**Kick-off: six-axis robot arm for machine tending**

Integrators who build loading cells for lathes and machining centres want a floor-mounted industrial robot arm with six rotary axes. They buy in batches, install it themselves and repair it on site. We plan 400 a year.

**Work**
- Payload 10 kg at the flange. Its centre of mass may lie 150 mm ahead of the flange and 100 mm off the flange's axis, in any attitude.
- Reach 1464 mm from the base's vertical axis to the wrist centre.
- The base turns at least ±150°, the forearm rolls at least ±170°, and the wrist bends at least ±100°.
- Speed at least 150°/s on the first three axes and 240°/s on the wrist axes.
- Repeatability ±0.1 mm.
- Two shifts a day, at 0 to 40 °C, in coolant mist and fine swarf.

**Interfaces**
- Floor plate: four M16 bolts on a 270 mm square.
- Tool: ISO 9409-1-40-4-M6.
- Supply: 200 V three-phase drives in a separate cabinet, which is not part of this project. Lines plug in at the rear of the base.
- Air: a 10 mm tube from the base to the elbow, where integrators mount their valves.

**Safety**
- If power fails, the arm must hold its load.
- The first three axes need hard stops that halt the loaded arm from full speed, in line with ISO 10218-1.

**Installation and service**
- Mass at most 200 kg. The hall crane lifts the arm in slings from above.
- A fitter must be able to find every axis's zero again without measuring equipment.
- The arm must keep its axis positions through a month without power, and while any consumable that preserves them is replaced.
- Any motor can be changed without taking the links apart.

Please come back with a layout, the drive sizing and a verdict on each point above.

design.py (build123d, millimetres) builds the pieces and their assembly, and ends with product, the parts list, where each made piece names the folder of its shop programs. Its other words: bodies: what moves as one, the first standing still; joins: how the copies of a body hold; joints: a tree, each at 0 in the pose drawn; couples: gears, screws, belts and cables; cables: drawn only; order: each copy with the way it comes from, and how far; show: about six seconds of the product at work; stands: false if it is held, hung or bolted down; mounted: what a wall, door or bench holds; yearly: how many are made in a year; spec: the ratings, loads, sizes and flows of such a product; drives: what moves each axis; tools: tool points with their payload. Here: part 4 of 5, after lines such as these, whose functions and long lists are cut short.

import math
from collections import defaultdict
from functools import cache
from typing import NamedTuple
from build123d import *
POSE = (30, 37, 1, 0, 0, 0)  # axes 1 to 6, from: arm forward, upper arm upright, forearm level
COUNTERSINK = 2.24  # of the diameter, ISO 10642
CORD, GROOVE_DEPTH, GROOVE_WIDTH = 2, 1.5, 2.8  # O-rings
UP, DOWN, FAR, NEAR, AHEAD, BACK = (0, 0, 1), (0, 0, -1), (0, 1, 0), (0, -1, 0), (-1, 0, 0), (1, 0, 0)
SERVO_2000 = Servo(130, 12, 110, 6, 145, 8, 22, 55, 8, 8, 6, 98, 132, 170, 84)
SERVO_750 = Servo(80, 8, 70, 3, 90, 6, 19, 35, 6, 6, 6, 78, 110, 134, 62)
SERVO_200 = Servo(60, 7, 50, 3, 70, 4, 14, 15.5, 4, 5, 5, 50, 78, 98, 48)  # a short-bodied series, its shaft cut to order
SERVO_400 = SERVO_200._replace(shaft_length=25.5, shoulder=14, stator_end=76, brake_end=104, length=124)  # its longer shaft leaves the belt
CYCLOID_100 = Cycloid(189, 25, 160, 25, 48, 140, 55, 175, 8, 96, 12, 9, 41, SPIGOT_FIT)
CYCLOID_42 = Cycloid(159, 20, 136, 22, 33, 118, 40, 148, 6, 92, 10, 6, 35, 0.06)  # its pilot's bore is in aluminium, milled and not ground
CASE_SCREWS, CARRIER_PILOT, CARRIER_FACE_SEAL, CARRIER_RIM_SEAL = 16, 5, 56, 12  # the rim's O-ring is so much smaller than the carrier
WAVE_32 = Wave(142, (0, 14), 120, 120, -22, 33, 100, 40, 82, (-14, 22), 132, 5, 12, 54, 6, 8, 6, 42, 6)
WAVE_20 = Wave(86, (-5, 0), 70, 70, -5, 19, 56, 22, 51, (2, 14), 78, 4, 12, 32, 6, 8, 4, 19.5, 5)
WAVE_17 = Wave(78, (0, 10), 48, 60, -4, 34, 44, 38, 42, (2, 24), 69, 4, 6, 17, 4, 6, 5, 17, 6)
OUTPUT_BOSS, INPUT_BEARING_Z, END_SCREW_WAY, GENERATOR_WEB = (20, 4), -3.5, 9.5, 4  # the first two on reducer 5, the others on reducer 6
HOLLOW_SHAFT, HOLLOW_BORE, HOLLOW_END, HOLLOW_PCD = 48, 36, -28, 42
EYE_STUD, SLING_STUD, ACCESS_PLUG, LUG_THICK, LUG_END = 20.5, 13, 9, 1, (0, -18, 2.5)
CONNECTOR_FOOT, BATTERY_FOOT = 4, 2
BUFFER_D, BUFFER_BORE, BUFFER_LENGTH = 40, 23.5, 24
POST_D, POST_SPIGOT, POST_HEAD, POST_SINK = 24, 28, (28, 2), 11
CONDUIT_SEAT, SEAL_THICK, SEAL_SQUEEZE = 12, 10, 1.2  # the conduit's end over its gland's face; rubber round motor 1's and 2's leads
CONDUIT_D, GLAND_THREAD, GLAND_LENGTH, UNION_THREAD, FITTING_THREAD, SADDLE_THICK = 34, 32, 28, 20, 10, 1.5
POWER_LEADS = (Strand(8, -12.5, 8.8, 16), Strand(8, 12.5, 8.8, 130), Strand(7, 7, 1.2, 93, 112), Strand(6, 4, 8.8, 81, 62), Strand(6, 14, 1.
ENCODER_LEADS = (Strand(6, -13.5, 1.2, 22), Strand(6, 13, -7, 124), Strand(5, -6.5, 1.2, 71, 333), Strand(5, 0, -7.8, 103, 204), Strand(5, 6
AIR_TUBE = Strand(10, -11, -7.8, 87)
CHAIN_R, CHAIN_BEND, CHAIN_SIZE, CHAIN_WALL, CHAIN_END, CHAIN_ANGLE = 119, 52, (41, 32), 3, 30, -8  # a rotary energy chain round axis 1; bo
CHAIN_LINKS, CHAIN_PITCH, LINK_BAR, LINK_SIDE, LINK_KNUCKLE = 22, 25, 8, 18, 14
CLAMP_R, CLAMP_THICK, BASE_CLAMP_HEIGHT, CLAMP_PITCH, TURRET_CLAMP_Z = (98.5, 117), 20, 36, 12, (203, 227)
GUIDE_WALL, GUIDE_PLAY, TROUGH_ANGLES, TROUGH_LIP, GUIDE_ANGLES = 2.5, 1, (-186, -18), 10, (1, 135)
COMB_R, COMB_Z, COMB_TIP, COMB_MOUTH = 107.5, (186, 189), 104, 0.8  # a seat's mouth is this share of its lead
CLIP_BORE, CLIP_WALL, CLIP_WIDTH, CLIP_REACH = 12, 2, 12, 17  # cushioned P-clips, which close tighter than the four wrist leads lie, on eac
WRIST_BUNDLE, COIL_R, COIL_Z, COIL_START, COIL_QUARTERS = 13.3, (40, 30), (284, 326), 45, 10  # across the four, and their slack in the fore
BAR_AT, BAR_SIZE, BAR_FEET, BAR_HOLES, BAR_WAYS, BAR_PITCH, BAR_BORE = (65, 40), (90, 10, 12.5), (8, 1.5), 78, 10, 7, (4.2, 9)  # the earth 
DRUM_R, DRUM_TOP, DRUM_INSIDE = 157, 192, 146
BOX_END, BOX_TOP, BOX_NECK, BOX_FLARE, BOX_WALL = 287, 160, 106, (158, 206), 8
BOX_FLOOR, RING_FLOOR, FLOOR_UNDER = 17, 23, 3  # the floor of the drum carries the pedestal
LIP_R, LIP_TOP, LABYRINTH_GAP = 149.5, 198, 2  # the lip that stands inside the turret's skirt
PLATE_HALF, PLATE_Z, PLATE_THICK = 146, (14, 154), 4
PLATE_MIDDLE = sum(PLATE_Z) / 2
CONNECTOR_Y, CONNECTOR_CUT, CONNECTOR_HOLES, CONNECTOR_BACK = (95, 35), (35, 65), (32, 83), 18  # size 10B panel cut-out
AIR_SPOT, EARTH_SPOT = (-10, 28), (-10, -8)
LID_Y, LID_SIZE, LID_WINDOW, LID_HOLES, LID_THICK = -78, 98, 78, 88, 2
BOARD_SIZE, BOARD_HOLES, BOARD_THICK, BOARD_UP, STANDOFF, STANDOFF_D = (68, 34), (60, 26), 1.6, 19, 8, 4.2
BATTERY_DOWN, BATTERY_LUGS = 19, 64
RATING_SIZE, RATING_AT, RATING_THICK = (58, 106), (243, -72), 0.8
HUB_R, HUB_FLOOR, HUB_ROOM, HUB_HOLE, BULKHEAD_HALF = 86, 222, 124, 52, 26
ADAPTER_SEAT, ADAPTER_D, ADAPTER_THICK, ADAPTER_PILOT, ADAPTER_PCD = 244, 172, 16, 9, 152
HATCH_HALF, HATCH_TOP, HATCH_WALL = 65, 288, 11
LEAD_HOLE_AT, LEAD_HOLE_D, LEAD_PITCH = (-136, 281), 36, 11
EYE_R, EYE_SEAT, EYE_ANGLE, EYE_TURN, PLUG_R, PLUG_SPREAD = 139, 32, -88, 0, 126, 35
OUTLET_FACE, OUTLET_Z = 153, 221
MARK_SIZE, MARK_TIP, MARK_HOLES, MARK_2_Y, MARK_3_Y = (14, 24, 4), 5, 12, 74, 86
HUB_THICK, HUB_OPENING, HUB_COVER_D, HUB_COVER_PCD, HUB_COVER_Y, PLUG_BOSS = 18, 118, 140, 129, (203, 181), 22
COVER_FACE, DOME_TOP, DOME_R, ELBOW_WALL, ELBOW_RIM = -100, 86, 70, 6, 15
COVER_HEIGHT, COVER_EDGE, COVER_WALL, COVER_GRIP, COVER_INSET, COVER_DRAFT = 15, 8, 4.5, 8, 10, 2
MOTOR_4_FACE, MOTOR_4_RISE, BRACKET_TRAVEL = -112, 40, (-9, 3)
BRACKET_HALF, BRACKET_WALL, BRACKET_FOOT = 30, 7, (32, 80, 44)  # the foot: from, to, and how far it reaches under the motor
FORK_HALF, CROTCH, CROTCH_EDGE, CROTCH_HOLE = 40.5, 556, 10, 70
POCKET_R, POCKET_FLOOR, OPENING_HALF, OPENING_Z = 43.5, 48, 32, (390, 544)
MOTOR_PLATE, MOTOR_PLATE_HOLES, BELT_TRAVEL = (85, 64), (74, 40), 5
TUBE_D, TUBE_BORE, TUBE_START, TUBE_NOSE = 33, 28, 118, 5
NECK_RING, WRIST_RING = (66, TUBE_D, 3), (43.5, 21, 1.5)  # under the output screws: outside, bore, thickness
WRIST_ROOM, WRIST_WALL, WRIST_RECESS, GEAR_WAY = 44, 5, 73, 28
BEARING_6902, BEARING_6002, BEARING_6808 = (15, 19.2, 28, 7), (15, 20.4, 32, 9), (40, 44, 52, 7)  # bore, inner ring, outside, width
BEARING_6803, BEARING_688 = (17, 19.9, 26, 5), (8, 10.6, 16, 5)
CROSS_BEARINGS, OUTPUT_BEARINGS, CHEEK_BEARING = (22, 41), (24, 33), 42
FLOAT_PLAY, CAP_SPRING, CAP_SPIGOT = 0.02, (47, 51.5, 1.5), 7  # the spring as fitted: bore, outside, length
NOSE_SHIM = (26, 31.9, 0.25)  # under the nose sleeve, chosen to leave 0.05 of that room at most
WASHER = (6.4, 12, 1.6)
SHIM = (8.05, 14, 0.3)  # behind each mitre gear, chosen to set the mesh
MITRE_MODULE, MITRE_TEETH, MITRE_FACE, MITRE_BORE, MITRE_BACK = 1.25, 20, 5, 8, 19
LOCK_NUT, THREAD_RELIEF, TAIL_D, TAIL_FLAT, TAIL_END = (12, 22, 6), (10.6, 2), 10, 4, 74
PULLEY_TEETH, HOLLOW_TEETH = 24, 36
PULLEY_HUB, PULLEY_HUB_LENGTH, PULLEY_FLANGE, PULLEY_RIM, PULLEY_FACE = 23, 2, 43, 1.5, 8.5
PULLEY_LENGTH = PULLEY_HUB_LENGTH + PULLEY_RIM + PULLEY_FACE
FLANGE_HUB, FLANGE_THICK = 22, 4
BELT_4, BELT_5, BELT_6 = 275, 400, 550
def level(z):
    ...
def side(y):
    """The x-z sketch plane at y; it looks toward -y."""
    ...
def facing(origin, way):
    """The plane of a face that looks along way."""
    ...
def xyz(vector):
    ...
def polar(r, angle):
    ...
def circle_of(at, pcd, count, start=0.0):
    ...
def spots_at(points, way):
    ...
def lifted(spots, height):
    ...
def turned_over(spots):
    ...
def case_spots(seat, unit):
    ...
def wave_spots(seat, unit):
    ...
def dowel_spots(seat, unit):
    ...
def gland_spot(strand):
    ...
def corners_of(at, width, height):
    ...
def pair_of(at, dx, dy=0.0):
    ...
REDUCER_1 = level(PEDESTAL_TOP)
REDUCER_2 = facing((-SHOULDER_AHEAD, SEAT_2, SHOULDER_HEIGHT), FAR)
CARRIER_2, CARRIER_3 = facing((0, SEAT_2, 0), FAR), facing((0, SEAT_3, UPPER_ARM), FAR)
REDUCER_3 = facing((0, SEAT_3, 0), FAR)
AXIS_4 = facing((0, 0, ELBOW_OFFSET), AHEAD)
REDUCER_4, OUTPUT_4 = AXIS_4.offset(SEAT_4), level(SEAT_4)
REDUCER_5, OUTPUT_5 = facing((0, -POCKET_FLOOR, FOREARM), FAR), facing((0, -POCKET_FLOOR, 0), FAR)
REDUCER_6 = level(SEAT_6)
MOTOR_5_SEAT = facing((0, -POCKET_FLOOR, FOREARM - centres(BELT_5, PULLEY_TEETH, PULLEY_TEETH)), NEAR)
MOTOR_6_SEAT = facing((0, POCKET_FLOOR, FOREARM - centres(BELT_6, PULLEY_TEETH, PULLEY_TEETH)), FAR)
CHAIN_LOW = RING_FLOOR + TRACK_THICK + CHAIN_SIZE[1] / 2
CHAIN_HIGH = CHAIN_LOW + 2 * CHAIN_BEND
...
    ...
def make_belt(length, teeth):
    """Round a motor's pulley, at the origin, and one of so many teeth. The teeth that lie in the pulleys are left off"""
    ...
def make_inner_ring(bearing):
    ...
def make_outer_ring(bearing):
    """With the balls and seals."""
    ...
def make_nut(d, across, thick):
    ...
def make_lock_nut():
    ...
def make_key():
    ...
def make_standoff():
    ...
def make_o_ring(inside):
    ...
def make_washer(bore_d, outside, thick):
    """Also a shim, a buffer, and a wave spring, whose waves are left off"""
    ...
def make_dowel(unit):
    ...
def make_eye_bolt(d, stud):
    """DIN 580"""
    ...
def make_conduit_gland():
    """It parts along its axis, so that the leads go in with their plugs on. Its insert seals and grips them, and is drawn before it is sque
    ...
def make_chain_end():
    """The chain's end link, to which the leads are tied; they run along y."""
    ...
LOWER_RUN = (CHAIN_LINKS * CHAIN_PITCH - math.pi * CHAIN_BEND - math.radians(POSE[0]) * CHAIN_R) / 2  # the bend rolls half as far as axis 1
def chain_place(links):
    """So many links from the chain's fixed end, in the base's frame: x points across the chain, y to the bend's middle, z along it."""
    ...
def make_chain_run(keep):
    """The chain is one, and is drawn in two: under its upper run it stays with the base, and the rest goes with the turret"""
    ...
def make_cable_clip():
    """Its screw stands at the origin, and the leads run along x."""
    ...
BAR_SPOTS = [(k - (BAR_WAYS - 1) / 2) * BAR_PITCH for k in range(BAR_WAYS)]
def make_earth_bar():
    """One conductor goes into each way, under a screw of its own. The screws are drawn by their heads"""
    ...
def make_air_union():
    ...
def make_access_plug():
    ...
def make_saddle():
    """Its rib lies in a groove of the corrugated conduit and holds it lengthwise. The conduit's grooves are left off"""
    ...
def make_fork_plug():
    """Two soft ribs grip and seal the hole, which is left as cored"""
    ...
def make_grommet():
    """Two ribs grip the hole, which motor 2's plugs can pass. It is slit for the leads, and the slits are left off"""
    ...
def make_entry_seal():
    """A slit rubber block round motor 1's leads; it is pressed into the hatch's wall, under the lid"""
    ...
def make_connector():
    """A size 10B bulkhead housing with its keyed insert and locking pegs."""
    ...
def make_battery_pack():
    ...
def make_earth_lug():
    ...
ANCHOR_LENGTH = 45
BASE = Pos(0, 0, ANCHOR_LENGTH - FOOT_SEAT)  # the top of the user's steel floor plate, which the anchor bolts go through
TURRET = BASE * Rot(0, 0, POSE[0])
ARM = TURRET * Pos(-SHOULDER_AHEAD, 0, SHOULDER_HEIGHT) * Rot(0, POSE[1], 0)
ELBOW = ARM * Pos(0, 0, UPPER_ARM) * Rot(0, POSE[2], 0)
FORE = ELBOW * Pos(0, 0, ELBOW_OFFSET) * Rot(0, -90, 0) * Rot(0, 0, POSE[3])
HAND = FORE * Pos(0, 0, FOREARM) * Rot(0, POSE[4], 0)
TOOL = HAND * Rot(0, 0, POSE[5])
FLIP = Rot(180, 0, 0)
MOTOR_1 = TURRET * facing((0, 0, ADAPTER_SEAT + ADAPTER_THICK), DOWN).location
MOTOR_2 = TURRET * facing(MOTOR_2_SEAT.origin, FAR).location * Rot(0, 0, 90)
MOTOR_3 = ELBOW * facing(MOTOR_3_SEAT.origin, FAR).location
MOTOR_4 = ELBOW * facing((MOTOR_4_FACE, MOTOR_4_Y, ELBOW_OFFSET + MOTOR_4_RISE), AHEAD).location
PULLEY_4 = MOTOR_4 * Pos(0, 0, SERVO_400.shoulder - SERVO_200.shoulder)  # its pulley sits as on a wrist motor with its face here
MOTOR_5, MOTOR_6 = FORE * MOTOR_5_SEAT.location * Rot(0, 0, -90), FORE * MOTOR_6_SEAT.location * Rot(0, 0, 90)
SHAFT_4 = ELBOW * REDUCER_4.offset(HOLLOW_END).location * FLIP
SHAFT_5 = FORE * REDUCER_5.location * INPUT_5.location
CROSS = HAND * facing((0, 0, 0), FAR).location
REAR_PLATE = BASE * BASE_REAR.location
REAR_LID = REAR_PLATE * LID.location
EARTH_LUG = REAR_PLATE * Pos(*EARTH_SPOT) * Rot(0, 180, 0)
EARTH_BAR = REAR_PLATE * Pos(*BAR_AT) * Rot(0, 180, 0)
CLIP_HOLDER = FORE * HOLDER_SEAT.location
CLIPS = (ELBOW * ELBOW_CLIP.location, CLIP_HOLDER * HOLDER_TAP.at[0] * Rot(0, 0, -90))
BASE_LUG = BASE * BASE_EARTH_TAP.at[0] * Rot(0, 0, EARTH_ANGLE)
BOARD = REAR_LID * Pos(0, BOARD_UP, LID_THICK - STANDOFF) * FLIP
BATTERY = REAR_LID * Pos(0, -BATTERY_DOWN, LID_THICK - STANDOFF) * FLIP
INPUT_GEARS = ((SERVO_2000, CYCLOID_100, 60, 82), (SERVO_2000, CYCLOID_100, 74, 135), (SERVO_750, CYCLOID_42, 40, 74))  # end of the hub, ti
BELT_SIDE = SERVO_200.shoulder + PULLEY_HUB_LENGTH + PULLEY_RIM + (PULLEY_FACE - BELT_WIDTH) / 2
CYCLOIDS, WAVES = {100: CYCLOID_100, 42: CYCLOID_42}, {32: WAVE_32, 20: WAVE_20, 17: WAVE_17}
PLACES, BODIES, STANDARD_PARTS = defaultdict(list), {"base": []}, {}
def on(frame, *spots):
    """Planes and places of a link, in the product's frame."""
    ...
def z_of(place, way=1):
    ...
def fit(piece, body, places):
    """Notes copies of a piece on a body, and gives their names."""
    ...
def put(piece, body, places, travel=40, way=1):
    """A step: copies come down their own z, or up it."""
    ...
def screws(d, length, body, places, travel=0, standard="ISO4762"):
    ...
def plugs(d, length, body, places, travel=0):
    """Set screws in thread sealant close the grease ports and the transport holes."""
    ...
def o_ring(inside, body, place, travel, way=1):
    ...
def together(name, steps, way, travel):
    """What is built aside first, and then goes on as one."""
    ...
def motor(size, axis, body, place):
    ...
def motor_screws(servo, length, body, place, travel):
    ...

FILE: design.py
def geared_motor(size, axis, body, place, length):
    """A motor with its face seal and the sun gear of its reducer."""
    servo, _, _, tip = INPUT_GEARS[axis - 1]
    steps = [motor(size, axis, body, place), o_ring(face_seal_d(servo), body, place * Pos(0, 0, CORD / 2 - GROOVE_DEPTH), 70), put(f"Input gear {axis}", f"rotor {axis}", [place], 60),
             screws(servo.end_screw, 25, f"rotor {axis}", [place * Pos(0, 0, servo.shaft_length + GEAR_WEB)], tip - servo.shaft_length)]
    return [*together(f"motor {axis}", steps, z_of(place, -1), tip + 140), motor_screws(servo, length, body, place, servo.length)]


def cycloid(size, axis, fixed, seat, moving, turned_seat, length):
    unit = CYCLOIDS[size]
    parts = fit(f"Reducer case {size}", fixed, [seat]) + fit(f"Lip seal {size}", fixed, [seat]) + fit(f"Reducer carrier {size}", moving, [turned_seat])
    face = turned_seat * Pos(0, 0, unit.face + CORD / 2 - GROOVE_DEPTH)
    steps = [{"put": parts}, o_ring(unit.pilot - 2 * GROOVE_DEPTH, fixed, seat * Pos(0, 0, CASE_SEAL_Z), 30, -1), o_ring(unit.carrier - CARRIER_RIM_SEAL, moving, face, 10)]
    if moving == "upper arm":  # keeps the grease from the arm's screw holes
        steps.append(o_ring(CARRIER_FACE_SEAL, moving, face, 10))
    return [*together(f"reducer {axis}", steps, z_of(seat), 90), screws(unit.screw, length, fixed, on(seat, *case_spots(level(unit.flange_height), unit)), 30)]


def rings(size, inner, outer, place):
    return fit(f"Inner ring {size}", inner, [place]) + fit(f"Outer ring {size}", outer, [place])


def wave(size, axis, fixed, seat, moving, turned_seat, travel=40, way=1):
    """A strain-wave unit."""
    unit, shaft = WAVES[size], f"input {axis}"
    parts = fit(f"Circular spline {size}", fixed, [seat]) + fit(f"Flexspline {size}", moving, [turned_seat]) + fit(f"Wave generator {size}", shaft, [seat])
    if unit is WAVE_20:
        parts += rings(6803, shaft, fixed, seat * Pos(0, 0, INPUT_BEARING_Z)) + rings(688, shaft, moving, seat * Pos(0, 0, unit.cup_z[1]))
    return {"put": parts, "from": z_of(seat, way), "travel": travel}


def dowel(unit, body, turned_seat, way):
    """Half in a strain-wave unit's output, and half in the piece that sits on it."""
    STANDARD_PARTS[f"Dowel {unit.dowel}"] = {"bought": f"ISO2338 {unit.dowel}x{2 * unit.dowel_depth}"}
    return put(f"Dowel {unit.dowel}", body, on(turned_seat, *lifted(dowel_spots(Plane.XY, unit), -unit.dowel_depth)), 20, way)


def wave_screws(unit, length, body, seat):
    return screws(unit.screw, length, body, on(seat, *wave_spots(level(unit.flange_z[1]), unit)), 25)


def bearing(size, inner, outer, place, travel):
    return {"put": rings(size, inner, outer, place), "from": z_of(place), "travel": travel}


def pulley(body, face):
    return put("Pulley", body, [face * Pos(0, 0, SERVO_200.shoulder)], 25)


def pulley_end(body, face):
    end = SERVO_200.shoulder + PULLEY_LENGTH
    return [put("Pulley flange", body, [face * Pos(0, 0, end)], 10), screws(5, 12, body, [face * Pos(0, 0, end + FLANGE_THICK)], standard="ISO10642")]


def belt(length, body, face, other):
    """From a motor's pulley to the one on the other place."""
    toward = (face.inverse() * other).position
    return put(f"Belt {length}", body, [face * Pos(0, 0, BELT_SIDE) * Rot(0, 0, math.degrees(math.atan2(toward.Y, toward.X)))], 20)


def wrist_motor(axis, place, seat):
    steps = [motor("200 W", axis, "forearm", place), put("Motor plate", "forearm", on(FORE, seat), 25), motor_screws(SERVO_200, 12, "forearm", place, SERVO_200.length), pulley(f"rotor {axis}", place)]
    return [*together(f"motor {axis}", steps, z_of(place), 115), screws(4, 10, "forearm", on(FORE, *corners_of(seat.offset(PLATE_THICK), *MOTOR_PLATE_HOLES)), 5)]


def zero_mark(body, frame, seat):
    return [put("Zero mark", body, on(frame, seat), 10), screws(4, 10, body, on(frame, *pair_of(seat.offset(MARK_SIZE[2]), 0, MARK_HOLES)), standard="ISO10642")]


def stops(body, frame, *seats):
    places, steps = on(frame, *seats), []
    for place in places:
        steps += together(f"stop {len(PLACES['Buffer']) + 1}", [put("Stop post", body, [place]), put("Buffer", body, [place], POST_SPIGOT + POST_TOP, -1)], z_of(place), POST_SPIGOT + 5)
    return [*steps, screws(8, 55, body, lifted(places, POST_TOP - POST_SINK), 10)]


def flush_screws(length, body, frame, holes, travel=0):
    """M4, down in their countersinks."""
    return screws(4, length, body, on(frame, *lifted(holes.at, (4 * COUNTERSINK - holes.cone) / 2)), travel, "ISO10642")


def chain_end(clamp, body, frame, z):
    """An end of the chain on its clamp."""
    at = frame * Rot(0, 0, CHAIN_ANGLE)
    link = at * Pos(CHAIN_R, 0, z)
    return {"group": clamp.lower(), "steps": [put(clamp, body, on(at, side(CLAMP_THICK / 2))), put("Chain end", body, [link], 10, -1), flush_screws(12, body, link, CHAIN_END_HOLES, CHAIN_SIZE[1])]}


def hung(piece, spots, seat):
    """A moulded guide under the turret, and its screws."""
    return [put(piece, "turret", [TURRET], 75, -1), screws(5, 12, "turret", on(TURRET, *spots_at([(*s, seat) for s in spots], DOWN)), 40)]


def clip(body, place, *path):
    """It comes in by these moves, given in its own frame."""
    moves = [xyz((place * Pos(*move)).position - place.position) for move in path]
    return [{"put": fit("Cable clip", body, [place]), "path": moves}, screws(5, 10, body, [place * Pos(0, 0, CLIP_WALL - 0.2)])]


def mitre_gear(body, place):
    return [put("Shim", body, [place * Pos(0, 0, MITRE_BACK)], 15, -1), put("Mitre gear", body, [place], 15, -1)]


def hub(end, length):
    """The upper arm's screws into a carrier, its grease plug and its cover."""
    unit, cover = ARM_ENDS[end][1], HUB_COVERS[end]
    return [screws(unit.carrier_screw, length, "upper arm", on(ARM, *HUB_HOLES[end].at), 45), plugs(10, 10, "upper arm", on(ARM, HUB_PLUG_TAPS.at[end]), 45), put("Hub cover", "upper arm", on(ARM, cover), 15),
            screws(4, 8, "upper arm", on(ARM, *circle_of(cover.offset(LID_THICK), HUB_COVER_PCD, 4, 45)))]


# Blackened socket screws are class 12.9, and get their full torque in iron and steel. In aluminium they get M4 3 Nm, M5 6 Nm and M6 10 Nm;
# those of reducer 6 and the trunnion hold by 10 mm of thread. The pulleys' countersunk screws get 5 Nm.
# All screws and nuts but those of covers, clamps and earth get medium thread-locker.
# All covers, lids and the connector plate are bedded in liquid gasket, and the tool flange, which shuts reducer 6's grease room, in anaerobic
# flange sealant. The reducers are filled with grease to nine tenths, and the mitre gears are greased.
TURRET_GAP = -(GUIDE_ANGLES[1] + TROUGH_ANGLES[0] + 360) / 2
AXIS_1_STEPS = [
    put("Base", "base", [BASE]),
    screws(16, ANCHOR_LENGTH, "base", on(BASE, *FOOT_HOLES.at)),
    plugs(10, 10, "base", on(BASE, *DRAIN_TAP.at), 70),
    put("Access plug", "base", on(BASE, *lifted(ACCESS_TAP.at, -0.5)), 20),
    put("Chain track", "base", on(BASE, level(RING_FLOOR)), LIP_TOP),
    flush_screws(10, "base", BASE * level(RING_FLOOR).location, TRACK_HOLES, DRUM_TOP),
    put("Earth lug", "base", [BASE_LUG], DRUM_TOP),
    screws(6, 8, "base", [BASE_LUG * Pos(0, 0, LUG_THICK)], DRUM_TOP),
    {"put": fit("Chain rail", "base", on(BASE, level(RAIL_SEAT))), "path": [(0, 0, 36), (-26, -31, 0), (0, 0, 60)]},
    flush_screws(10, "base", BASE * level(RAIL_SEAT).location, RAIL_HOLES, LIP_TOP - RAIL_SEAT),
    *cycloid(100, 1, "base", BASE * REDUCER_1.location, "turret", TURRET * REDUCER_1.location, 40),
    # The harness is made up and tested aside, and snapped into the cable guide before the duct goes on. The turret comes down with the gap
    # between guide and trough over the stop lug, while the chain is drawn along its track to the rear window
    {"group": "turret", "steps": [put("Turret", "turret", [TURRET]), *stops("turret", TURRET, STOP_1), chain_end("Turret clamp", "turret", TURRET, CHAIN_HIGH), {"put": ["@turret clamp"], "from": DOWN, "travel": 50},
                                  flush_screws(20, "turret", TURRET, TURRET_CLAMP_HOLES), *hung("Chain trough", HANGER_SPOTS[:3], HANGER_SEAT),
                                  *hung("Cable guide", HANGER_SPOTS[3:], HANGER_SEAT), *hung("Cable duct", DUCT_SPOTS, HANGER_TOP - GUIDE_WALL)]},
    {"put": ["@turret"], "turn": {"at": xyz(BASE.position), "axis": UP, "angle": TURRET_GAP - POSE[0]}, "from": UP, "travel": 90},
    chain_end("Base clamp", "base", BASE, CHAIN_LOW),
    {"put": ["@base clamp"], "path": [(20, 0, 0), (0, 0, 10), (BOX_END - CLAMP_R[0], 0, 0)]},
    screws(5, 25, "base", on(BASE, *lifted(BASE_CLAMP_TAPS.at, CLAMP_R[1] - CLAMP_R[0])), 160),
    {"put": fit("Chain lower run", "base", [BASE]) + fit("Chain upper run", "turret", [BASE]), "in_place": "threaded"},
    screws(12, 35, "turret", on(TURRET, *TURRET_HOLES.at), 160),
    *together("adapter", [put("Motor adapter", "turret", on(TURRET, level(ADAPTER_SEAT))), o_ring(HUB_ROOM - 2 * GROOVE_DEPTH, "turret", TURRET * Pos(0, 0, ADAPTER_SEAT + ADAPTER_SEAL_Z), 10, -1),
                          *(plugs(6, 6, "turret", on(TURRET * level(ADAPTER_SEAT).location, *port.at)) for port in (ADAPTER_PORT, ADAPTER_VENT))], UP, 170),
    screws(8, 20, "turret", on(TURRET * level(ADAPTER_SEAT).location, *lifted(ADAPTER_HOLES.at, -ADAPTER_HOLES.sink[1])), 140),
    *geared_motor("2 kW", 1, "turret", MOTOR_1, 25),
    # The robot is hoisted on three slings of 1.2 m, with axis 2 at 65 degrees and the others at zero: its mass centre then lies between the eyes
    put("Eye bolt", "turret", [TURRET * EYE.location * Rot(0, 0, EYE_TURN)]),
    put("Sling eye", "turret", on(TURRET, *SLING_EYES)),
    plugs(8, 8, "turret", on(TURRET, *lifted(TRANSPORT_TAPS.at, -1)), 100),
]
AXIS_2_STEPS = [
    *cycloid(100, 2, "turret", TURRET * REDUCER_2.location, "upper arm", ARM * CARRIER_2.location, 40),
    *stops("turret", TURRET, *STOPS_2),
    put("Conduit gland", "turret", on(TURRET, OUTLET), 20),
    *zero_mark("turret", TURRET, MARK_2),
    {**put("Upper arm", "upper arm", [ARM], 70), "from": z_of(MOTOR_2)},
    *hub(0, 35),
    plugs(10, 10, "turret", on(TURRET, *PORT_2_TAPS.at)),
    plugs(10, 10, "turret", on(TURRET, *lifted(VENT_2_TAP.at, -1))),
    put("Grommet", "turret", on(TURRET, LEAD_HOLE), 15),
    *geared_motor("2 kW", 2, "turret", MOTOR_2, 25),
]

AXIS_3_STEPS = [
    *together("elbow", [
        put("Elbow housing", "elbow", [ELBOW]),
        *cycloid(42, 3, "elbow", ELBOW * REDUCER_3.location, "upper arm", ARM * CARRIER_3.location, 35),
        *stops("elbow", ELBOW, *STOPS_3),
        put("Conduit gland", "elbow", on(ELBOW, INLET), 20),
        put("Air union", "elbow", on(ELBOW, UNION), 20),
        *zero_mark("elbow", ELBOW, MARK_3),
    ], z_of(MOTOR_3, -1), 60),
    *hub(1, 35),
    plugs(10, 10, "elbow", on(ELBOW, *PORT_3_TAPS.at), 150),
    screws(6, 6, "elbow", on(ELBOW, *USER_TAPS.at), standard="ISO4026"),
    *geared_motor("750 W", 3, "elbow", MOTOR_3, 20),
]
BRACKET_TOPS = on(ELBOW, *lifted(SHELF_TAPS.at, BRACKET_HALF + BRACKET_SEAT.origin.X))
AXIS_4_STEPS = [
    *together("reducer 4", [wave(32, 4, "elbow", ELBOW * REDUCER_4.location, "forearm", FORE * OUTPUT_4.location), dowel(WAVE_32, "forearm", FORE * OUTPUT_4.location, 1), put("Hollow pulley", "input 4", [SHAFT_4], 10),
                            screws(3, 20, "input 4", on(SHAFT_4, *lifted(HOLLOW_HOLES.at, -HOLLOW_HOLES.sink[1])), 25)], z_of(FORE), 110),
    wave_screws(WAVE_32, 25, "elbow", ELBOW * REDUCER_4.location),
    # Motor 4 comes in low, the slack belt goes down between its bracket and the pulleys and onto them, and the bracket slides up until the belt is taut
    {"group": "motor 4", "steps": [motor("400 W", 4, "elbow", MOTOR_4), put("Motor bracket", "elbow", [MOTOR_4], 80), motor_screws(SERVO_400, 14, "elbow", MOTOR_4, SERVO_400.length),
                                   pulley("rotor 4", PULLEY_4), *pulley_end("rotor 4", PULLEY_4)]},
    {"put": ["@motor 4"], "path": [xyz(Plane(ELBOW).z_dir * BRACKET_TRAVEL[0]), xyz(Plane(ELBOW).y_dir * -150)]},
    {"put": belt(BELT_4, "elbow", PULLEY_4, SHAFT_4)["put"], "in_place": "wound"},
    put("Washer", "elbow", BRACKET_TOPS),
    screws(6, 35, "elbow", lifted(BRACKET_TOPS, WASHER[2]), 25),
    put("Cable tube", "forearm", [FORE], 125),
    put("Forearm", "forearm", [FORE], 30),
    put("Neck ring", "forearm", on(FORE, NECK_INSIDE), 470),
    screws(6, 25, "forearm", on(FORE, *lifted(NECK_HOLES.at, NECK_RING[2])), 470),
    put("Fork plug", "forearm", on(FORE, level(CROTCH)), 160),
    # The wrist leads are drawn through the tube and clipped at their marks, with axis 4 at zero
    {"group": "clip holder", "steps": [put("Clip holder", "forearm", [CLIP_HOLDER]), *clip("forearm", CLIPS[1], (0, 0, 10))]},
    {"put": ["@clip holder"], "path": [xyz(Plane(FORE).z_dir * 45), xyz(Plane(FORE).x_dir * -10), xyz(Plane(FORE).y_dir * -80)]},
    screws(4, 12, "forearm", on(FORE, *lifted(HOLDER_TAPS.at, PLATE_THICK))),
    *clip("elbow", CLIPS[0], (0, 0, 10), (0, -5, 0), (0, 0, 135)),
]
WRIST_STEPS = [
    # The dowels of axes 5 and 6 are pressed in on the bench, so that no press force goes through a reducer's bearing
    *together("wrist body", [put("Wrist body", "wrist", [HAND]), dowel(WAVE_20, "wrist", HAND * OUTPUT_5.location, -1)], z_of(HAND), 110),
    wave(20, 5, "forearm", FORE * REDUCER_5.location, "wrist", HAND * OUTPUT_5.location, 45, -1),
    screws(4, 12, "forearm", on(FORE, *lifted(CHEEK_TAPS[0].at, CHEEK_FLANGE)), standard="ISO7380"),
    put("Wrist ring", "wrist", on(HAND, WRIST_SEAT.offset(WRIST_WALL)), 85),
    screws(6, 14, "wrist", on(HAND, *lifted(WRIST_HOLES.at, WRIST_RING[2])), 75),
    *together("trunnion", [
        put("Trunnion", "wrist", [CROSS]),
        *together("cross shaft", [put("Cross shaft", "cross shaft", [CROSS]), *mitre_gear("cross shaft", CROSS), bearing(6902, "cross shaft", "wrist", CROSS * Pos(0, 0, CROSS_BEARINGS[0]), 50),
                                  put("Shaft spacer", "cross shaft", [CROSS * Pos(0, 0, CROSS_BEARINGS[1] - SPACER_LENGTH)]),
                                  put("Bearing spacer", "wrist", [CROSS * Pos(0, 0, CROSS_BEARINGS[1] - SPACER_LENGTH)]), bearing(6902, "cross shaft", "wrist", CROSS * Pos(0, 0, CROSS_BEARINGS[1]), 30)], z_of(CROSS, -1), 50),
    ], z_of(CROSS), 55),
    screws(4, 16, "wrist", on(CROSS, *TRUNNION_HOLES.at), 25),
    bearing(6808, "wrist", "forearm", CROSS * Pos(0, 0, CHEEK_BEARING), 30),
    put("Wave spring", "forearm", [CROSS * Pos(0, 0, CHEEK_BEARING + BEARING_6808[3])], 30),
    put("Bearing cap", "forearm", on(FORE, CHEEKS[1]), 30),
    screws(4, 12, "forearm", on(FORE, *lifted(CHEEK_TAPS[1].at, CHEEK_FLANGE)), standard="ISO7380"),
    *together("output shaft", [put("Output shaft", "input 6", [HAND]), *mitre_gear("input 6", HAND * Rot(0, 0, 180 / MITRE_TEETH)),
                               *(bearing(6002, "input 6", "wrist", HAND * Pos(0, 0, z), 60) for z in OUTPUT_BEARINGS), put("Lock nut", "input 6", [HAND * Pos(0, 0, OUTPUT_END)])], z_of(HAND), 60),
    put("Nose shim", "wrist", [HAND * Pos(0, 0, OUTPUT_END)]),
    put("Nose sleeve", "wrist", [HAND * Pos(0, 0, OUTPUT_END + NOSE_SHIM[2])]),
    wave(17, 6, "wrist", HAND * REDUCER_6.location, "flange", TOOL * REDUCER_6.location, 25),
    wave_screws(WAVE_17, 20, "wrist", HAND * REDUCER_6.location),
    screws(5, 12, "input 6", on(HAND, *lifted(TAIL_TAP.at, GENERATOR_WEB)), 20),
    *together("tool flange", [put("Tool flange", "flange", [TOOL]), dowel(WAVE_17, "flange", TOOL * REDUCER_6.location, -1)], z_of(TOOL), 15),
    screws(4, 12, "flange", on(TOOL, *TOOL_HOLES.at), 10),
    *wrist_motor(5, MOTOR_5, MOTOR_5_SEAT),
    pulley("input 5", SHAFT_5),
    belt(BELT_5, "forearm", MOTOR_5, SHAFT_5),
    *pulley_end("rotor 5", MOTOR_5),
    *pulley_end("input 5", SHAFT_5),
    *wrist_motor(6, MOTOR_6, MOTOR_6_SEAT),
    put("Distance ring", "cross shaft", [CROSS * Pos(0, 0, CROSS_END)], 25),
    {**put("Key", "cross shaft", [CROSS * Pos(SERVO_200.shaft / 2 - KEY_SEAT[2], 0)]), "path": [xyz(Plane(CROSS).x_dir * 4), xyz(Plane(CROSS).z_dir * 20)]},
    pulley("cross shaft", CROSS * Pos(0, 0, POCKET_FLOOR)),
    belt(BELT_6, "forearm", MOTOR_6, CROSS),
    *pulley_end("rotor 6", MOTOR_6),
    *pulley_end("cross shaft", CROSS * Pos(0, 0, POCKET_FLOOR)),
]
COVER_STEPS = [
    *(step for face in on(FORE, *SIDE_FACES) for step in (put("Belt cover", "forearm", [face], 25), screws(4, 16, "forearm", on(face, *BELT_COVER_HOLES.at), 12))),
    put("Elbow cover", "elbow", on(ELBOW, side(COVER_FACE)), 15),
    screws(5, 16, "elbow", on(ELBOW, *lifted(COVER_TAPS.at, COVER_GRIP)), 10),
    put("Saddle", "upper arm", on(ARM, *SADDLE_SEATS)),
    screws(5, 10, "upper arm", on(ARM, *lifted(SADDLE_TAPS.at, SADDLE_THICK))),
    {**put("Entry seal", "turret", on(TURRET, ENTRY), 35), "from": UP},
    put("Hatch lid", "turret", on(TURRET, level(HATCH_TOP))),
    screws(4, 8, "turret", on(TURRET, *lifted(HATCH_TAPS.at, LID_THICK))),
    *together("rear plate", [put("Connector plate", "base", [REAR_PLATE]), *(put(f"{kind} connector", "base", on(REAR_PLATE, at), 25) for kind, at in zip(("Power", "Encoder"), CONNECTORS)),
                             screws(4, 8, "base", on(REAR_PLATE, *lifted(CONNECTOR_TAPS.at, CONNECTOR_FOOT)), 25),
                             put("Air union", "base", on(REAR_PLATE, *AIR_TAP.at), 20), put("Union nut", "base", [REAR_PLATE * Pos(*AIR_SPOT) * FLIP], 15),
                             put("Earth lug", "base", [EARTH_LUG], 10), screws(6, 12, "base", [EARTH_LUG * Pos(0, 0, LUG_THICK)]), put("Earth nut", "base", on(REAR_PLATE, *EARTH_TAP.at), 15),
                             put("Earth bar", "base", [EARTH_BAR], 15), screws(4, 16, "base", on(EARTH_BAR, *pair_of(level(BAR_SIZE[2]), BAR_HOLES)))], BACK, 40),
    screws(5, 10, "base", on(BASE, *lifted(PLATE_TAPS.at, PLATE_THICK))),
    *together("battery lid", [put("Battery lid", "base", [REAR_LID]), put("Standoff", "base", on(REAR_LID, *turned_over(STANDOFF_HOLES.at)), 15, -1), put("Battery board", "base", [BOARD], 10), put("Battery pack", "base", [BATTERY], 10),
                              screws(3, 6, "base", on(BOARD, *corners_of(level(BOARD_THICK), *BOARD_HOLES)) + on(BATTERY, *pair_of(level(BATTERY_FOOT), BATTERY_LUGS)), 15)], BACK, 40),
    screws(4, 6, "base", on(REAR_PLATE, *lifted(LID_TAPS.at, LID_THICK))),
    put("Rating plate", "base", [BASE * Pos(*RATING_AT, BOX_TOP)], 10),
]


# ================================================================ Harness: each line is given by its corners, in its links' frames
FRAMES = {"base": BASE, "turret": TURRET, "upper arm": ARM, "elbow": ELBOW, "forearm": FORE}
PIN_PITCH, STRIPPED, PEEL = (14, 14), 30, 32  # of the leads behind a connector; where their earth cores leave them; so many degrees before its seat a lead leaves the bundle
EARTH_CORE, EARTH_BOND = 2.4, 4  # diameters
CLIP_ANGLES = ((315, 45), (135, 225))  # of the power and encoder leads of motors 5 and 6, round the middle of the forearm's clip
BAR_CORES, BAR_BONDS = (2, 5, 1, 4, 0, 3), (6, 7, 9)  # the bar's ways for motors 1 to 6, and for connector, base and rear plate
# Each motor, and the ways in which its power and encoder leads run into their plugs
MOTORS = (("turret", MOTOR_1, SERVO_2000, DOWN, AHEAD), ("turret", MOTOR_2, SERVO_2000, FAR, AHEAD), ("elbow", MOTOR_3, SERVO_750, FAR, FAR),
          ("elbow", MOTOR_4, SERVO_400, AHEAD, AHEAD), ("forearm", MOTOR_5, SERVO_200, NEAR, NEAR), ("forearm", MOTOR_6, SERVO_200, FAR, FAR))
# A way is the straight at its start, its corners, and the straight at its end. Each line has one in the base, one up to the guide's comb,
# one on from there, and one in each link beyond
POWER_WAYS = (
    ((45, (212, 95, 67), (112, 26, 33), 4), (3, (110, 9, 152), 12), (19, (136, 18, 234), 30), (10, 12)),
    ((49, (208, 82, 68), (151, 28, 39), 15), (16, (-61, 89, 146), 5), (24, (-127, 60, 244), 20), (7, 25)),
    ((43, (215, 94, 80), (155, 37, 53), 15), (9, (21, 115, 147), 24), (34, 14), (45, (-77, -17, 123), (23, -5, 121), 30)),
    ((59, (200, 59, 60), (171, 47, 37), 27), (8, (42, 105, 155), 21), (34, 13), (51, 47)),
    ((59, (198, 100, 44), (198, 54, 46), 11), (8, (15, 122, 145), 28), (38, 17), (38, (-87, 35, 111), 15), (3, (41, -7, 440), (36, -13, 462), 14)),
    ((63, (186, 73, 82), (127, 30, 41), 3), (10, (37, 99, 159), 10), (44, 18), (73, (-67, 24, 89), 20), (6, (27, 12, 387), 13)),
)
ENCODER_WAYS = (
    ((54, (155, 42, 64), (127, 34, 52), 20), (3, (108, 1, 146), 35), (13, (135, 27, 237), 32), (21, (87, 3, 338), 19)),
    ((17, (193, 25, 59), (160, 23, 53), 19), (14, (-40, 106, 154), 17), (28, (-118, 74, 238), (-125, 63, 253), 27), (4, (-143, -43, 284), (-161, -97, 288), 17)),
    ((43, (204, 39, 76), (123, 26, 50), 9), (6, (61, 88, 156), 15), (9, 72), (16, (-65, -1, 137), (-12, -5, 101), (27, -65, 42), 10)),
    ((19, (196, 26, 69), (169, 25, 62), 24), (6, (-2, 111, 144), 18), (46, 25), (30, (-76, 39, 133), (-62, 14, 145), 22)),
    ((51, (177, 40, 94), (166, 35, 86), 13), (14, (-4, 121, 145), 19), (59, 31), (36, (-68, 7, 153), (-64, -2, 111), 21), (3, (35, 10, 393), (35, 34, 468), 12)),
    ((40, (190, 15, 56), (137, 29, 22), 9), (4, (66, 91, 159), 13), (52, 34), (8, (-73, -16, 128), (-88, 26, 70), 13), (18, (37, -22, 404), 10)),
)
AIR_WAYS = ((47, (211, 14, 93), (133, 70, 70), 9), (4, (35, 105, 144), 21), (36, 16), (77, 75))
BUNDLE_WAYS = ((4, (40, 26, 72), (3, -25, 70), (-35, -17, 70), 3), (10, (4, -17, 277), (54, -31, 286), 20), (17, (14, -22, 329), 17))
CORE_WAYS = ((7, (263, 118, 91), 38), (10, (265, 62, 122), 10), (10, (257, 115, 104), 25), (8, (265, 70, 117), 14), (9, (256, 111, 117), 17), (7, (268, 76, 123), 10))
BOND_WAYS = ((9, (185, 50, 84), 18), (3, (124, 75, 41), (208, 66, 38), (242, 50, 107), 24), (24, (249, 1, 41), (244, 24, 102), 30))
# The conduit is a corrugated polyurethane robot type, with a dynamic bend radius of 70 or less. It is clamped at a mark, with 615 free
# between the turret's gland and the first saddle: this loop, beside the upper arm's hub, is the slack of axis 2
SHOULDER_LOOP = (("turret", (0, 166, OUTLET_Z), (0, 240, OUTLET_Z), (-105, 435, OUTLET_Z)), ("upper arm", (-10, 315, 20)))


def bent(d, *runs):
    """The points of a line through (body, corner, corner, ...) runs; it is bent round each corner as widely as its legs allow."""
    corners = [(body, (FRAMES[body] * Pos(*p)).position) for body, *points in runs for p in points]
    spans = [b[1] - a[1] for a, b in zip(corners, corners[1:])]
    ways = [span.normalized() for span in spans]
    needs = [0, *(math.tan(math.radians(a.get_angle(b)) / 2) for a, b in zip(ways, ways[1:])), 0]
    radii = [span.length / max(a + b, 1e-6) for span, a, b in zip(spans, needs, needs[1:])]
    through = [(*corners[0], ways[0])]
    for k, (body, corner) in enumerate(corners[1:-1]):
        leg = needs[k + 1] * min(radii[k], radii[k + 1], 25 * d)
        through += [(body, corner - ways[k] * leg, ways[k]), (body, corner + ways[k + 1] * leg, ways[k + 1])]
    through.append((*corners[-1], ways[-1]))
    kept = [point for point, following in zip(through, through[1:]) if (following[1] - point[1]).length > 2 and (point[1] - through[0][1]).length > 2]
    return [through[0], *kept, through[-1]]


def cable(d, finish, points):
    return {"d": d, "finish": finish, "through": [[body, xyz(at), xyz(way)] for body, at, way in points]}


def lead(d, finish, *runs):
    return cable(d, finish, bent(d, *runs))


def laid(d, body, start, end, way):
    """From one face to another, square to both."""
    first, *corners, last = way
    return bent(d, (body, start.origin, start.offset(first).origin, *corners, end.offset(-last).origin, end.origin))


def beside(face, x, y=0.0):
    return Plane(face.location * Pos(x, y))


def seen_from(body, place, point, way):
    """A face of a piece, in the frame of a link."""
    return Plane(FRAMES[body].inverse() * place * facing(point, way).location)


def passing(body, face):
    face = Plane(FRAMES[body] * face.location)
    return body, face.origin, face.z_dir


def square_to(body, point):
    """The face that a point of a line passes, in the frame of a link."""
    return seen_from(body, Pos(), *(tuple(v) for v in point[1:]))


def chain_run(strand):
    """From pin to pin: along the track, up round the bend and back to the turret."""
    points = []
    for k in range(1, CHAIN_LINKS):
        back, at, onward = ((BASE * chain_place(k + step) * Pos(strand.across, -strand.out)).position for step in (-0.1, 0, 0.1))
        points.append(("base" if k * CHAIN_PITCH < LOWER_RUN + math.pi * CHAIN_BEND / 2 else "turret", at, (onward - back).normalized()))
    return points


def supply(strand, start, end, ways):
    """From the rear plate through the chain, the duct and the guide's comb to a face of the turret."""
    r, peel = CHAIN_R + strand.across, max(strand.seat - PEEL, CHAIN_ANGLE)
    low = seen_from("base", BASE * Rot(0, 0, CHAIN_ANGLE), (r, CHAIN_END / 2, CHAIN_LOW - strand.out), NEAR)
    *duct, leaving = (seen_from("turret", TURRET * Rot(0, 0, angle), (r, 0, CHAIN_HIGH + strand.out), FAR) for angle in (*range(CHAIN_ANGLE, peel - 5, 30), peel))
    under, over = (facing((*polar(COMB_R, strand.seat), z), UP) for z in COMB_Z)
    return [*laid(strand.d, "base", start, low, ways[0]), *chain_run(strand), *(passing("turret", face) for face in duct), *laid(strand.d, "turret", leaving, under, ways[1]), *laid(strand.d, "turret", over, end, ways[2])]


def coil(quarters):
    """A face of the slack coil in the forearm's neck, so many quarter turns from its start."""
    angle, (r, z) = COIL_START + 90 * quarters, (a + (b - a) * quarters / COIL_QUARTERS for a, b in (COIL_R, COIL_Z))
    inward, onward = ((b - a) / math.radians(90 * COIL_QUARTERS) for a, b in (COIL_R, COIL_Z))
    return seen_from("forearm", FORE * Rot(0, 0, angle), (r, 0, z), tuple(Vector(inward, r, onward).normalized()))


@cache
def wrist_bundle():
    """The middle of the four wrist leads from clip to clip: round a loop in the elbow, through the tube and the coil. Its 1.1 m take axis 4's
    190 degrees at about 170 a metre, and the coil, which winds and unwinds, takes most of that as bending"""
    middle = (0, CLIP_REACH, CLIP_BORE / 2 + CLIP_WALL)
    first, last = seen_from("elbow", CLIPS[0], middle, BACK), seen_from("forearm", CLIPS[1], middle, AHEAD)
    return [passing("elbow", first.offset(-CLIP_WIDTH / 2)), *laid(WRIST_BUNDLE, "elbow", first.offset(CLIP_WIDTH / 2), AXIS_4.offset(TUBE_START), BUNDLE_WAYS[0]),
            *laid(WRIST_BUNDLE, "forearm", level(TUBE_END), coil(0), BUNDLE_WAYS[1]), *(passing("forearm", coil(k)) for k in range(1, COIL_QUARTERS)),
            *laid(WRIST_BUNDLE, "forearm", coil(COIL_QUARTERS), last.offset(-CLIP_WIDTH / 2), BUNDLE_WAYS[2]), passing("forearm", last.offset(CLIP_WIDTH / 2))]


def in_bundle(d, angle):
    """One of the four, untwisted beside the middle; it leaves the forearm's clip at this angle."""
    middle = wrist_bundle()[::-1]
    aside, before, points = Plane(FORE * Rot(0, 0, angle)).x_dir * (WRIST_BUNDLE - d) / 2, middle[0][2], []
    for body, at, way in middle:
        aside, before = aside - (way + before) * (aside.dot(way) / (1 + way.dot(before))), way
        points.append((body, at + aside, way))
    return points[::-1]


def conduit_ends(strand):
    """Where a line enters the conduit at the turret, and leaves it at the elbow."""
    outlet, inlet = (beside(face.offset(CONDUIT_SEAT), *gland_spot(strand)) for face in (OUTLET, INLET))
    return outlet, facing(inlet.origin, NEAR)


def motor_plug(axis, encoder):
    """The face at which a lead enters its plug, in the frame of the motor's link."""
    body, place, servo, *ways = MOTORS[axis - 1]
    if encoder:
        reach, width = encoder_socket(servo)
        height, z = reach - servo.cap / 2, -(servo.brake_end + servo.length) / 2
    else:
        middle, width, height = power_socket(servo)
        reach, z = middle.X + height, middle.Z
    x, y, up = ways[encoder]
    return seen_from(body, place, (reach - (1 + x) * height / 2, -y * width / 2, z - up * width / 2), ways[encoder])


def connector_back(encoder, across, up):
    return facing((BOX_END + PLATE_THICK - CONNECTOR_BACK, CONNECTOR_Y[encoder] + across * PIN_PITCH[0], PLATE_MIDDLE + up * PIN_PITCH[1]), AHEAD)


def motor_lead(axis, encoder):
    """One unbroken lead from a connector's back to its motor. It is not drawn inside the conduit"""
    strand, ways = (POWER_LEADS, ENCODER_LEADS)[encoder][axis - 1], (POWER_WAYS, ENCODER_WAYS)[encoder][axis - 1]
    row, column = divmod(axis - 1, 2)
    start, plug = connector_back(encoder, 0.5 - column, row - 1), motor_plug(axis, encoder)
    if axis <= 2:
        outer = beside((ENTRY, LEAD_HOLE)[axis - 1], (encoder - 0.5) * LEAD_PITCH)
        seal = facing(outer.origin, (AHEAD, NEAR)[axis - 1])
        return [cable(strand.d, BLACK, supply(strand, start, seal.offset(-SEAL_THICK), ways) + laid(strand.d, "turret", seal, plug, ways[3]))]
    outlet, inlet = conduit_ends(strand)
    if axis <= 4:
        onward = laid(strand.d, "elbow", inlet, plug, ways[3])
    else:
        first, *between, last = in_bundle(strand.d, CLIP_ANGLES[axis - 5][encoder])
        onward = laid(strand.d, "elbow", inlet, square_to("elbow", first), ways[3]) + between + laid(strand.d, "forearm", square_to("forearm", last), plug, ways[4])
    return [cable(strand.d, BLACK, supply(strand, start, outlet, ways)), cable(strand.d, BLACK, onward)]


def air_line():
    outlet, inlet = conduit_ends(AIR_TUBE)
    start = facing((BOX_END + PLATE_THICK, AIR_SPOT[0], PLATE_MIDDLE + AIR_SPOT[1]), AHEAD)
    return [cable(AIR_TUBE.d, BLUE, supply(AIR_TUBE, start, outlet, AIR_WAYS)), cable(AIR_TUBE.d, BLUE, laid(AIR_TUBE.d, "elbow", inlet, UNION, AIR_WAYS[3]))]


def to_bar(d, start, terminal, way):
    """An earth conductor, into a way of its own"""
    return cable(d, GREEN, laid(d, "base", start, seen_from("base", EARTH_BAR, (BAR_SPOTS[terminal], 0, BAR_SIZE[2] - BAR_BORE[1]), DOWN), way))


def earth_core(axis):
    """It leaves a motor's lead where the sheath ends."""
    row, column = divmod(axis - 1, 2)
    sheath = connector_back(0, 0.5 - column, row - 1).offset(STRIPPED)
    start = beside(facing(sheath.origin, BACK), (0.5 - column) * (POWER_LEADS[axis - 1].d - EARTH_CORE))
    return to_bar(EARTH_CORE, start, BAR_CORES[axis - 1], CORE_WAYS[axis - 1])


BOND_STARTS = (connector_back(0, 0, -2), *(seen_from("base", lug, LUG_END, NEAR) for lug in (BASE_LUG, EARTH_LUG)))
BLACK, BLUE, GREEN = "black rubber", "blue plastic", "green plastic"
# Supply rails, all from the controller's cabinet but the battery:
#   motors: 200 V three-phase from six drives. Each motor has its own lead of fine-stranded robot cable, with three phases, earth and a brake pair:
#     33 A peak on 1.5 mm2 to motors 1 and 2, 13 A on 0.75 mm2 to 3, 8 A and 5 A on 0.5 mm2 to 4, 5 and 6
#   brakes: 24 V, 3 A in all, from the drives' brake outputs
#   encoders: 5 V, 0.6 A in all, and a serial pair each, in a screened lead of their own to the drives' encoder inputs
#   encoder memory: 3.6 V, 0.6 mA, from the battery pack through the board into the encoder connector
# Each supply has its breaker or fuse in the cabinet. The connector's earth contact has one conductor, of 4 mm2, to the earth bar. From the bar,
# one to a terminal, bonds of 4 mm2 go to the rear plate and the base, and a core to every motor, and through the motors' bare seats
# to turret, elbow and forearm; upper arm and wrist hold no leads.
# The paint is taken off under the earth lugs and the bar, which the processes leave out
# The stop button is on the cabinet: its safety relay takes the drives' torque off and drops all brakes.
# The power connector takes motors, brakes and earth, the other the encoders. From their crimped contacts each lead runs unbroken through
# the chain of axis 1 to its keyed plug on the motor; those of motors 3 to 6 and the air tube go up the arm in the conduit.
CABLES = [
    *(part for axis in range(1, 7) for encoder in (0, 1) for part in motor_lead(axis, encoder)),
    *air_line(),
    lead(CONDUIT_D, "black plastic", *SHOULDER_LOOP, ("upper arm", (0, 220.3, 150), (0, 220.3, 260), (0, 213.3, 400), (0, 213.3, 550), (10, 284, 620), (-202, 400, 766)), ("elbow", (-72, 130, 122), (-72, 101, 122))),
    # Earth and battery, in the base
    *(earth_core(axis) for axis in range(1, 7)),
    *(to_bar(EARTH_BOND, *bond) for bond in zip(BOND_STARTS, BAR_BONDS, BOND_WAYS)),
    lead(3, BLACK, ("base", (269, -98, 65), (255, -98, 65), (255, -98, 95), (277.5, -98, 95))),
    lead(4, BLACK, ("base", (277.5, -58, 95), (252, -58, 95), (250, -5, 95), (250, 35, 110), (273, 35, 110))),
]

# ================================================================ The product
if __name__ == "__main__":
    assembly = Compound(children=[
        PLACES["Base"][0] * make_base(),  # Base-1
        PLACES["Access plug"][0] * make_access_plug(),  # Access plug-1

        *[place * make_washer(BUFFER_BORE, BUFFER_D, BUFFER_LENGTH) for place in PLACES["Buffer"]],  # Buffer
        *[place * make_stop_post() for place in PLACES["Stop post"]],  # Stop post
        PLACES["Chain track"][0] * make_chain_track(),  # Chain track-1
        *[place * make_chain_end() for place in PLACES["Chain end"]],  # Chain end
        PLACES["Chain rail"][0] * make_chain_rail(),  # Chain rail-1
        PLACES["Chain lower run"][0] * make_chain_run(Keep.BOTTOM),  # Chain lower run-1
        PLACES["Chain upper run"][0] * make_chain_run(Keep.TOP),  # Chain upper run-1
        PLACES["Base clamp"][0] * make_base_clamp(),  # Base clamp-1
        *[place * make_earth_lug() for place in PLACES["Earth lug"]],  # Earth lug
        *[place * make_cycloid_case(CYCLOID_100) for place in PLACES["Reducer case 100"]],  # Reducer case 100
        *[place * make_lip_seal(CYCLOID_100) for place in PLACES["Lip seal 100"]],  # Lip seal 100
        *[place * make_cycloid_carrier(CYCLOID_100) for place in PLACES["Reducer carrier 100"]],  # Reducer carrier 100
        PLACES["Turret"][0] * make_turret(),  # Turret-1
        PLACES["Turret clamp"][0] * make_turret_clamp(),  # Turret clamp-1
        PLACES["Chain trough"][0] * make_chain_trough(),  # Chain trough-1
        PLACES["Cable guide"][0] * make_cable_guide(),  # Cable guide-1
        PLACES["Cable duct"][0] * make_cable_duct(),  # Cable duct-1
        PLACES["Motor adapter"][0] * make_motor_adapter(),  # Motor adapter-1
        *[place * make_stator(SERVO_2000) for place in PLACES["Stator 2 kW"]],  # Stator 2 kW
        *[place * make_brake(SERVO_2000) for place in PLACES["Brake 2 kW"]],  # Brake 2 kW
        *[place * make_encoder(SERVO_2000) for place in PLACES["Encoder 2 kW"]],  # Encoder 2 kW
        *[place * make_rotor(SERVO_2000) for place in PLACES["Rotor 2 kW"]],  # Rotor 2 kW
        *[place * make_motor_seal(SERVO_2000) for place in PLACES["Shaft seal 2 kW"]],  # Shaft seal 2 kW
        PLACES["Input gear 1"][0] * make_input_gear(*INPUT_GEARS[0]),  # Input gear 1-1
        PLACES["Eye bolt"][0] * make_eye_bolt(12, EYE_STUD),  # Eye bolt-1
        *[place * make_eye_bolt(8, SLING_STUD) for place in PLACES["Sling eye"]],  # Sling eye
        PLACES["Entry seal"][0] * make_entry_seal(),  # Entry seal-1
        *[place * make_conduit_gland() for place in PLACES["Conduit gland"]],  # Conduit gland
        *[place * make_zero_mark() for place in PLACES["Zero mark"]],  # Zero mark
        PLACES["Upper arm"][0] * make_upper_arm(),  # Upper arm-1
        *[place * make_hub_cover() for place in PLACES["Hub cover"]],  # Hub cover
        PLACES["Grommet"][0] * make_grommet(),  # Grommet-1
        PLACES["Input gear 2"][0] * make_input_gear(*INPUT_GEARS[1]),  # Input gear 2-1
        PLACES["Elbow housing"][0] * make_elbow_housing(),  # Elbow housing-1
        PLACES["Reducer case 42"][0] * make_cycloid_case(CYCLOID_42),  # Reducer case 42-1
        PLACES["Lip seal 42"][0] * make_lip_seal(CYCLOID_42),  # Lip seal 42-1
        PLACES["Reducer carrier 42"][0] * make_cycloid_carrier(CYCLOID_42),  # Reducer carrier 42-1
        *[place * make_air_union() for place in PLACES["Air union"]],  # Air union
        PLACES["Stator 750 W"][0] * make_stator(SERVO_750),  # Stator 750 W-1
        PLACES["Brake 750 W"][0] * make_brake(SERVO_750),  # Brake 750 W-1
        PLACES["Encoder 750 W"][0] * make_encoder(SERVO_750),  # Encoder 750 W-1
        PLACES["Rotor 750 W"][0] * make_rotor(SERVO_750),  # Rotor 750 W-1
        PLACES["Shaft seal 750 W"][0] * make_motor_seal(SERVO_750),  # Shaft seal 750 W-1
        PLACES["Input gear 3"][0] * make_input_gear(*INPUT_GEARS[2]),  # Input gear 3-1
        PLACES["Stator 400 W"][0] * make_stator(SERVO_400),  # Stator 400 W-1
        PLACES["Brake 400 W"][0] * make_brake(SERVO_400),  # Brake 400 W-1
        PLACES["Encoder 400 W"][0] * make_encoder(SERVO_400),  # Encoder 400 W-1
        PLACES["Rotor 400 W"][0] * make_rotor(SERVO_400),  # Rotor 400 W-1
        PLACES["Motor bracket"][0] * make_motor_bracket(),  # Motor bracket-1
        *[place * make_washer(*WASHER) for place in PLACES["Washer"]],  # Washer
        *[place * make_pulley() for place in PLACES["Pulley"]],  # Pulley
        PLACES["Belt 275"][0] * make_belt(BELT_4, HOLLOW_TEETH),  # Belt 275-1
        *[place * make_pulley_flange() for place in PLACES["Pulley flange"]],  # Pulley flange
        PLACES["Circular spline 32"][0] * make_wave_case(WAVE_32, HOLLOW_SHAFT),  # Circular spline 32-1
        PLACES["Flexspline 32"][0] * make_wave_output(WAVE_32, HOLLOW_BORE),  # Flexspline 32-1
        PLACES["Wave generator 32"][0] * make_wave_input_4(),  # Wave generator 32-1
        PLACES["Hollow pulley"][0] * make_hollow_pulley(),  # Hollow pulley-1
        PLACES["Cable tube"][0] * make_cable_tube(),  # Cable tube-1
        PLACES["Forearm"][0] * make_forearm(),  # Forearm-1
        PLACES["Neck ring"][0] * make_neck_ring(),  # Neck ring-1
        PLACES["Fork plug"][0] * make_fork_plug(),  # Fork plug-1
        PLACES["Clip holder"][0] * make_clip_holder(),  # Clip holder-1
        *[place * make_cable_clip() for place in PLACES["Cable clip"]],  # Cable clip
        PLACES["Wrist body"][0] * make_wrist_body(),  # Wrist body-1
        PLACES["Circular spline 20"][0] * make_wave_case(WAVE_20, PULLEY_HUB + 1),  # Circular spline 20-1
        PLACES["Flexspline 20"][0] * make_wave_output(WAVE_20),  # Flexspline 20-1
        PLACES["Wave generator 20"][0] * make_wave_input_5(),  # Wave generator 20-1
        PLACES["Inner ring 6803"][0] * make_inner_ring(BEARING_6803),  # Inner ring 6803-1
        PLACES["Outer ring 6803"][0] * make_outer_ring(BEARING_6803),  # Outer ring 6803-1
        PLACES["Inner ring 688"][0] * make_inner_ring(BEARING_688),  # Inner ring 688-1
        PLACES["Outer ring 688"][0] * make_outer_ring(BEARING_688),  # Outer ring 688-1
        PLACES["Wrist ring"][0] * make_wrist_ring(),  # Wrist ring-1
        PLACES["Trunnion"][0] * make_trunnion(),  # Trunnion-1
        PLACES["Cross shaft"][0] * make_cross_shaft(),  # Cross shaft-1
        *[place * make_washer(*SHIM) for place in PLACES["Shim"]],  # Shim
        *[place * make_mitre_gear() for place in PLACES["Mitre gear"]],  # Mitre gear
        *[place * make_inner_ring(BEARING_6902) for place in PLACES["Inner ring 6902"]],  # Inner ring 6902
        *[place * make_outer_ring(BEARING_6902) for place in PLACES["Outer ring 6902"]],  # Outer ring 6902
        PLACES["Shaft spacer"][0] * make_shaft_spacer(),  # Shaft spacer-1
        PLACES["Bearing spacer"][0] * make_bearing_spacer(),  # Bearing spacer-1
        PLACES["Inner ring 6808"][0] * make_inner_ring(BEARING_6808),  # Inner ring 6808-1
        PLACES["Outer ring 6808"][0] * make_outer_ring(BEARING_6808),  # Outer ring 6808-1
        PLACES["Wave spring"][0] * make_washer(*CAP_SPRING),  # Wave spring-1
        PLACES["Bearing cap"][0] * make_bearing_cap(),  # Bearing cap-1
        PLACES["Output shaft"][0] * make_output_shaft(),  # Output shaft-1
        *[place * make_inner_ring(BEARING_6002) for place in PLACES["Inner ring 6002"]],  # Inner ring 6002
        *[place * make_outer_ring(BEARING_6002) for place in PLACES["Outer ring 6002"]],  # Outer ring 6002
        PLACES["Lock nut"][0] * make_lock_nut(),  # Lock nut-1
        PLACES["Nose shim"][0] * make_washer(*NOSE_SHIM),  # Nose shim-1
        PLACES["Nose sleeve"][0] * make_nose_sleeve(),  # Nose sleeve-1
        PLACES["Circular spline 17"][0] * make_wave_case(WAVE_17, 2 * TAIL_D),  # Circular spline 17-1
        PLACES["Flexspline 17"][0] * make_wave_output(WAVE_17, END_SCREW_WAY),  # Flexspline 17-1
        PLACES["Wave generator 17"][0] * make_wave_input_6(),  # Wave generator 17-1
        PLACES["Tool flange"][0] * make_tool_flange(),  # Tool flange-1
        *[place * make_stator(SERVO_200) for place in PLACES["Stator 200 W"]],  # Stator 200 W
        *[place * make_brake(SERVO_200) for place in PLACES["Brake 200 W"]],  # Brake 200 W
        *[place * make_encoder(SERVO_200) for place in PLACES["Encoder 200 W"]],  # Encoder 200 W
        *[place * make_rotor(SERVO_200) for place in PLACES["Rotor 200 W"]],  # Rotor 200 W
        *[place * make_motor_plate() for place in PLACES["Motor plate"]],  # Motor plate
        PLACES["Belt 400"][0] * make_belt(BELT_5, PULLEY_TEETH),  # Belt 400-1
        PLACES["Distance ring"][0] * make_distance_ring(),  # Distance ring-1
        PLACES["Key"][0] * make_key(),  # Key-1
        PLACES["Belt 550"][0] * make_belt(BELT_6, PULLEY_TEETH),  # Belt 550-1
        *[place * make_belt_cover() for place in PLACES["Belt cover"]],  # Belt cover
        PLACES["Elbow cover"][0] * make_elbow_cover(),  # Elbow cover-1
        *[place * make_saddle() for place in PLACES["Saddle"]],  # Saddle
        PLACES["Hatch lid"][0] * make_hatch_lid(),  # Hatch lid-1
        PLACES["Connector plate"][0] * make_connector_plate(),  # Connector plate-1
        PLACES["Power connector"][0] * make_connector(),  # Power connector-1
        PLACES["Encoder connector"][0] * make_connector(),  # Encoder connector-1
        PLACES["Union nut"][0] * make_nut(UNION_THREAD, 24, FITTING_THREAD - PLATE_THICK),  # Union nut-1
        PLACES["Earth nut"][0] * make_nut(6, 10, 5.2),  # Earth nut-1
        PLACES["Earth bar"][0] * make_earth_bar(),  # Earth bar-1
        PLACES["Battery lid"][0] * make_battery_lid(),  # Battery lid-1
        *[place * make_standoff() for place in PLACES["Standoff"]],  # Standoff
        PLACES["Battery board"][0] * make_battery_board(),  # Battery board-1
        PLACES["Battery pack"][0] * make_battery_pack(),  # Battery pack-1
        PLACES["Rating plate"][0] * make_rating_plate(),  # Rating plate-1
        PLACES["Dowel 6"][0] * make_dowel(WAVE_32),  # Dowel 6-1
        PLACES["Dowel 4"][0] * make_dowel(WAVE_20),  # Dowel 4-1
        PLACES["Dowel 5"][0] * make_dowel(WAVE_17),  # Dowel 5-1
        *[place * make_o_ring(56) for place in PLACES["O-ring 56"]],  # O-ring 56
        PLACES["O-ring 72"][0] * make_o_ring(72),  # O-ring 72-1
        PLACES["O-ring 106"][0] * make_o_ring(106),  # O-ring 106-1
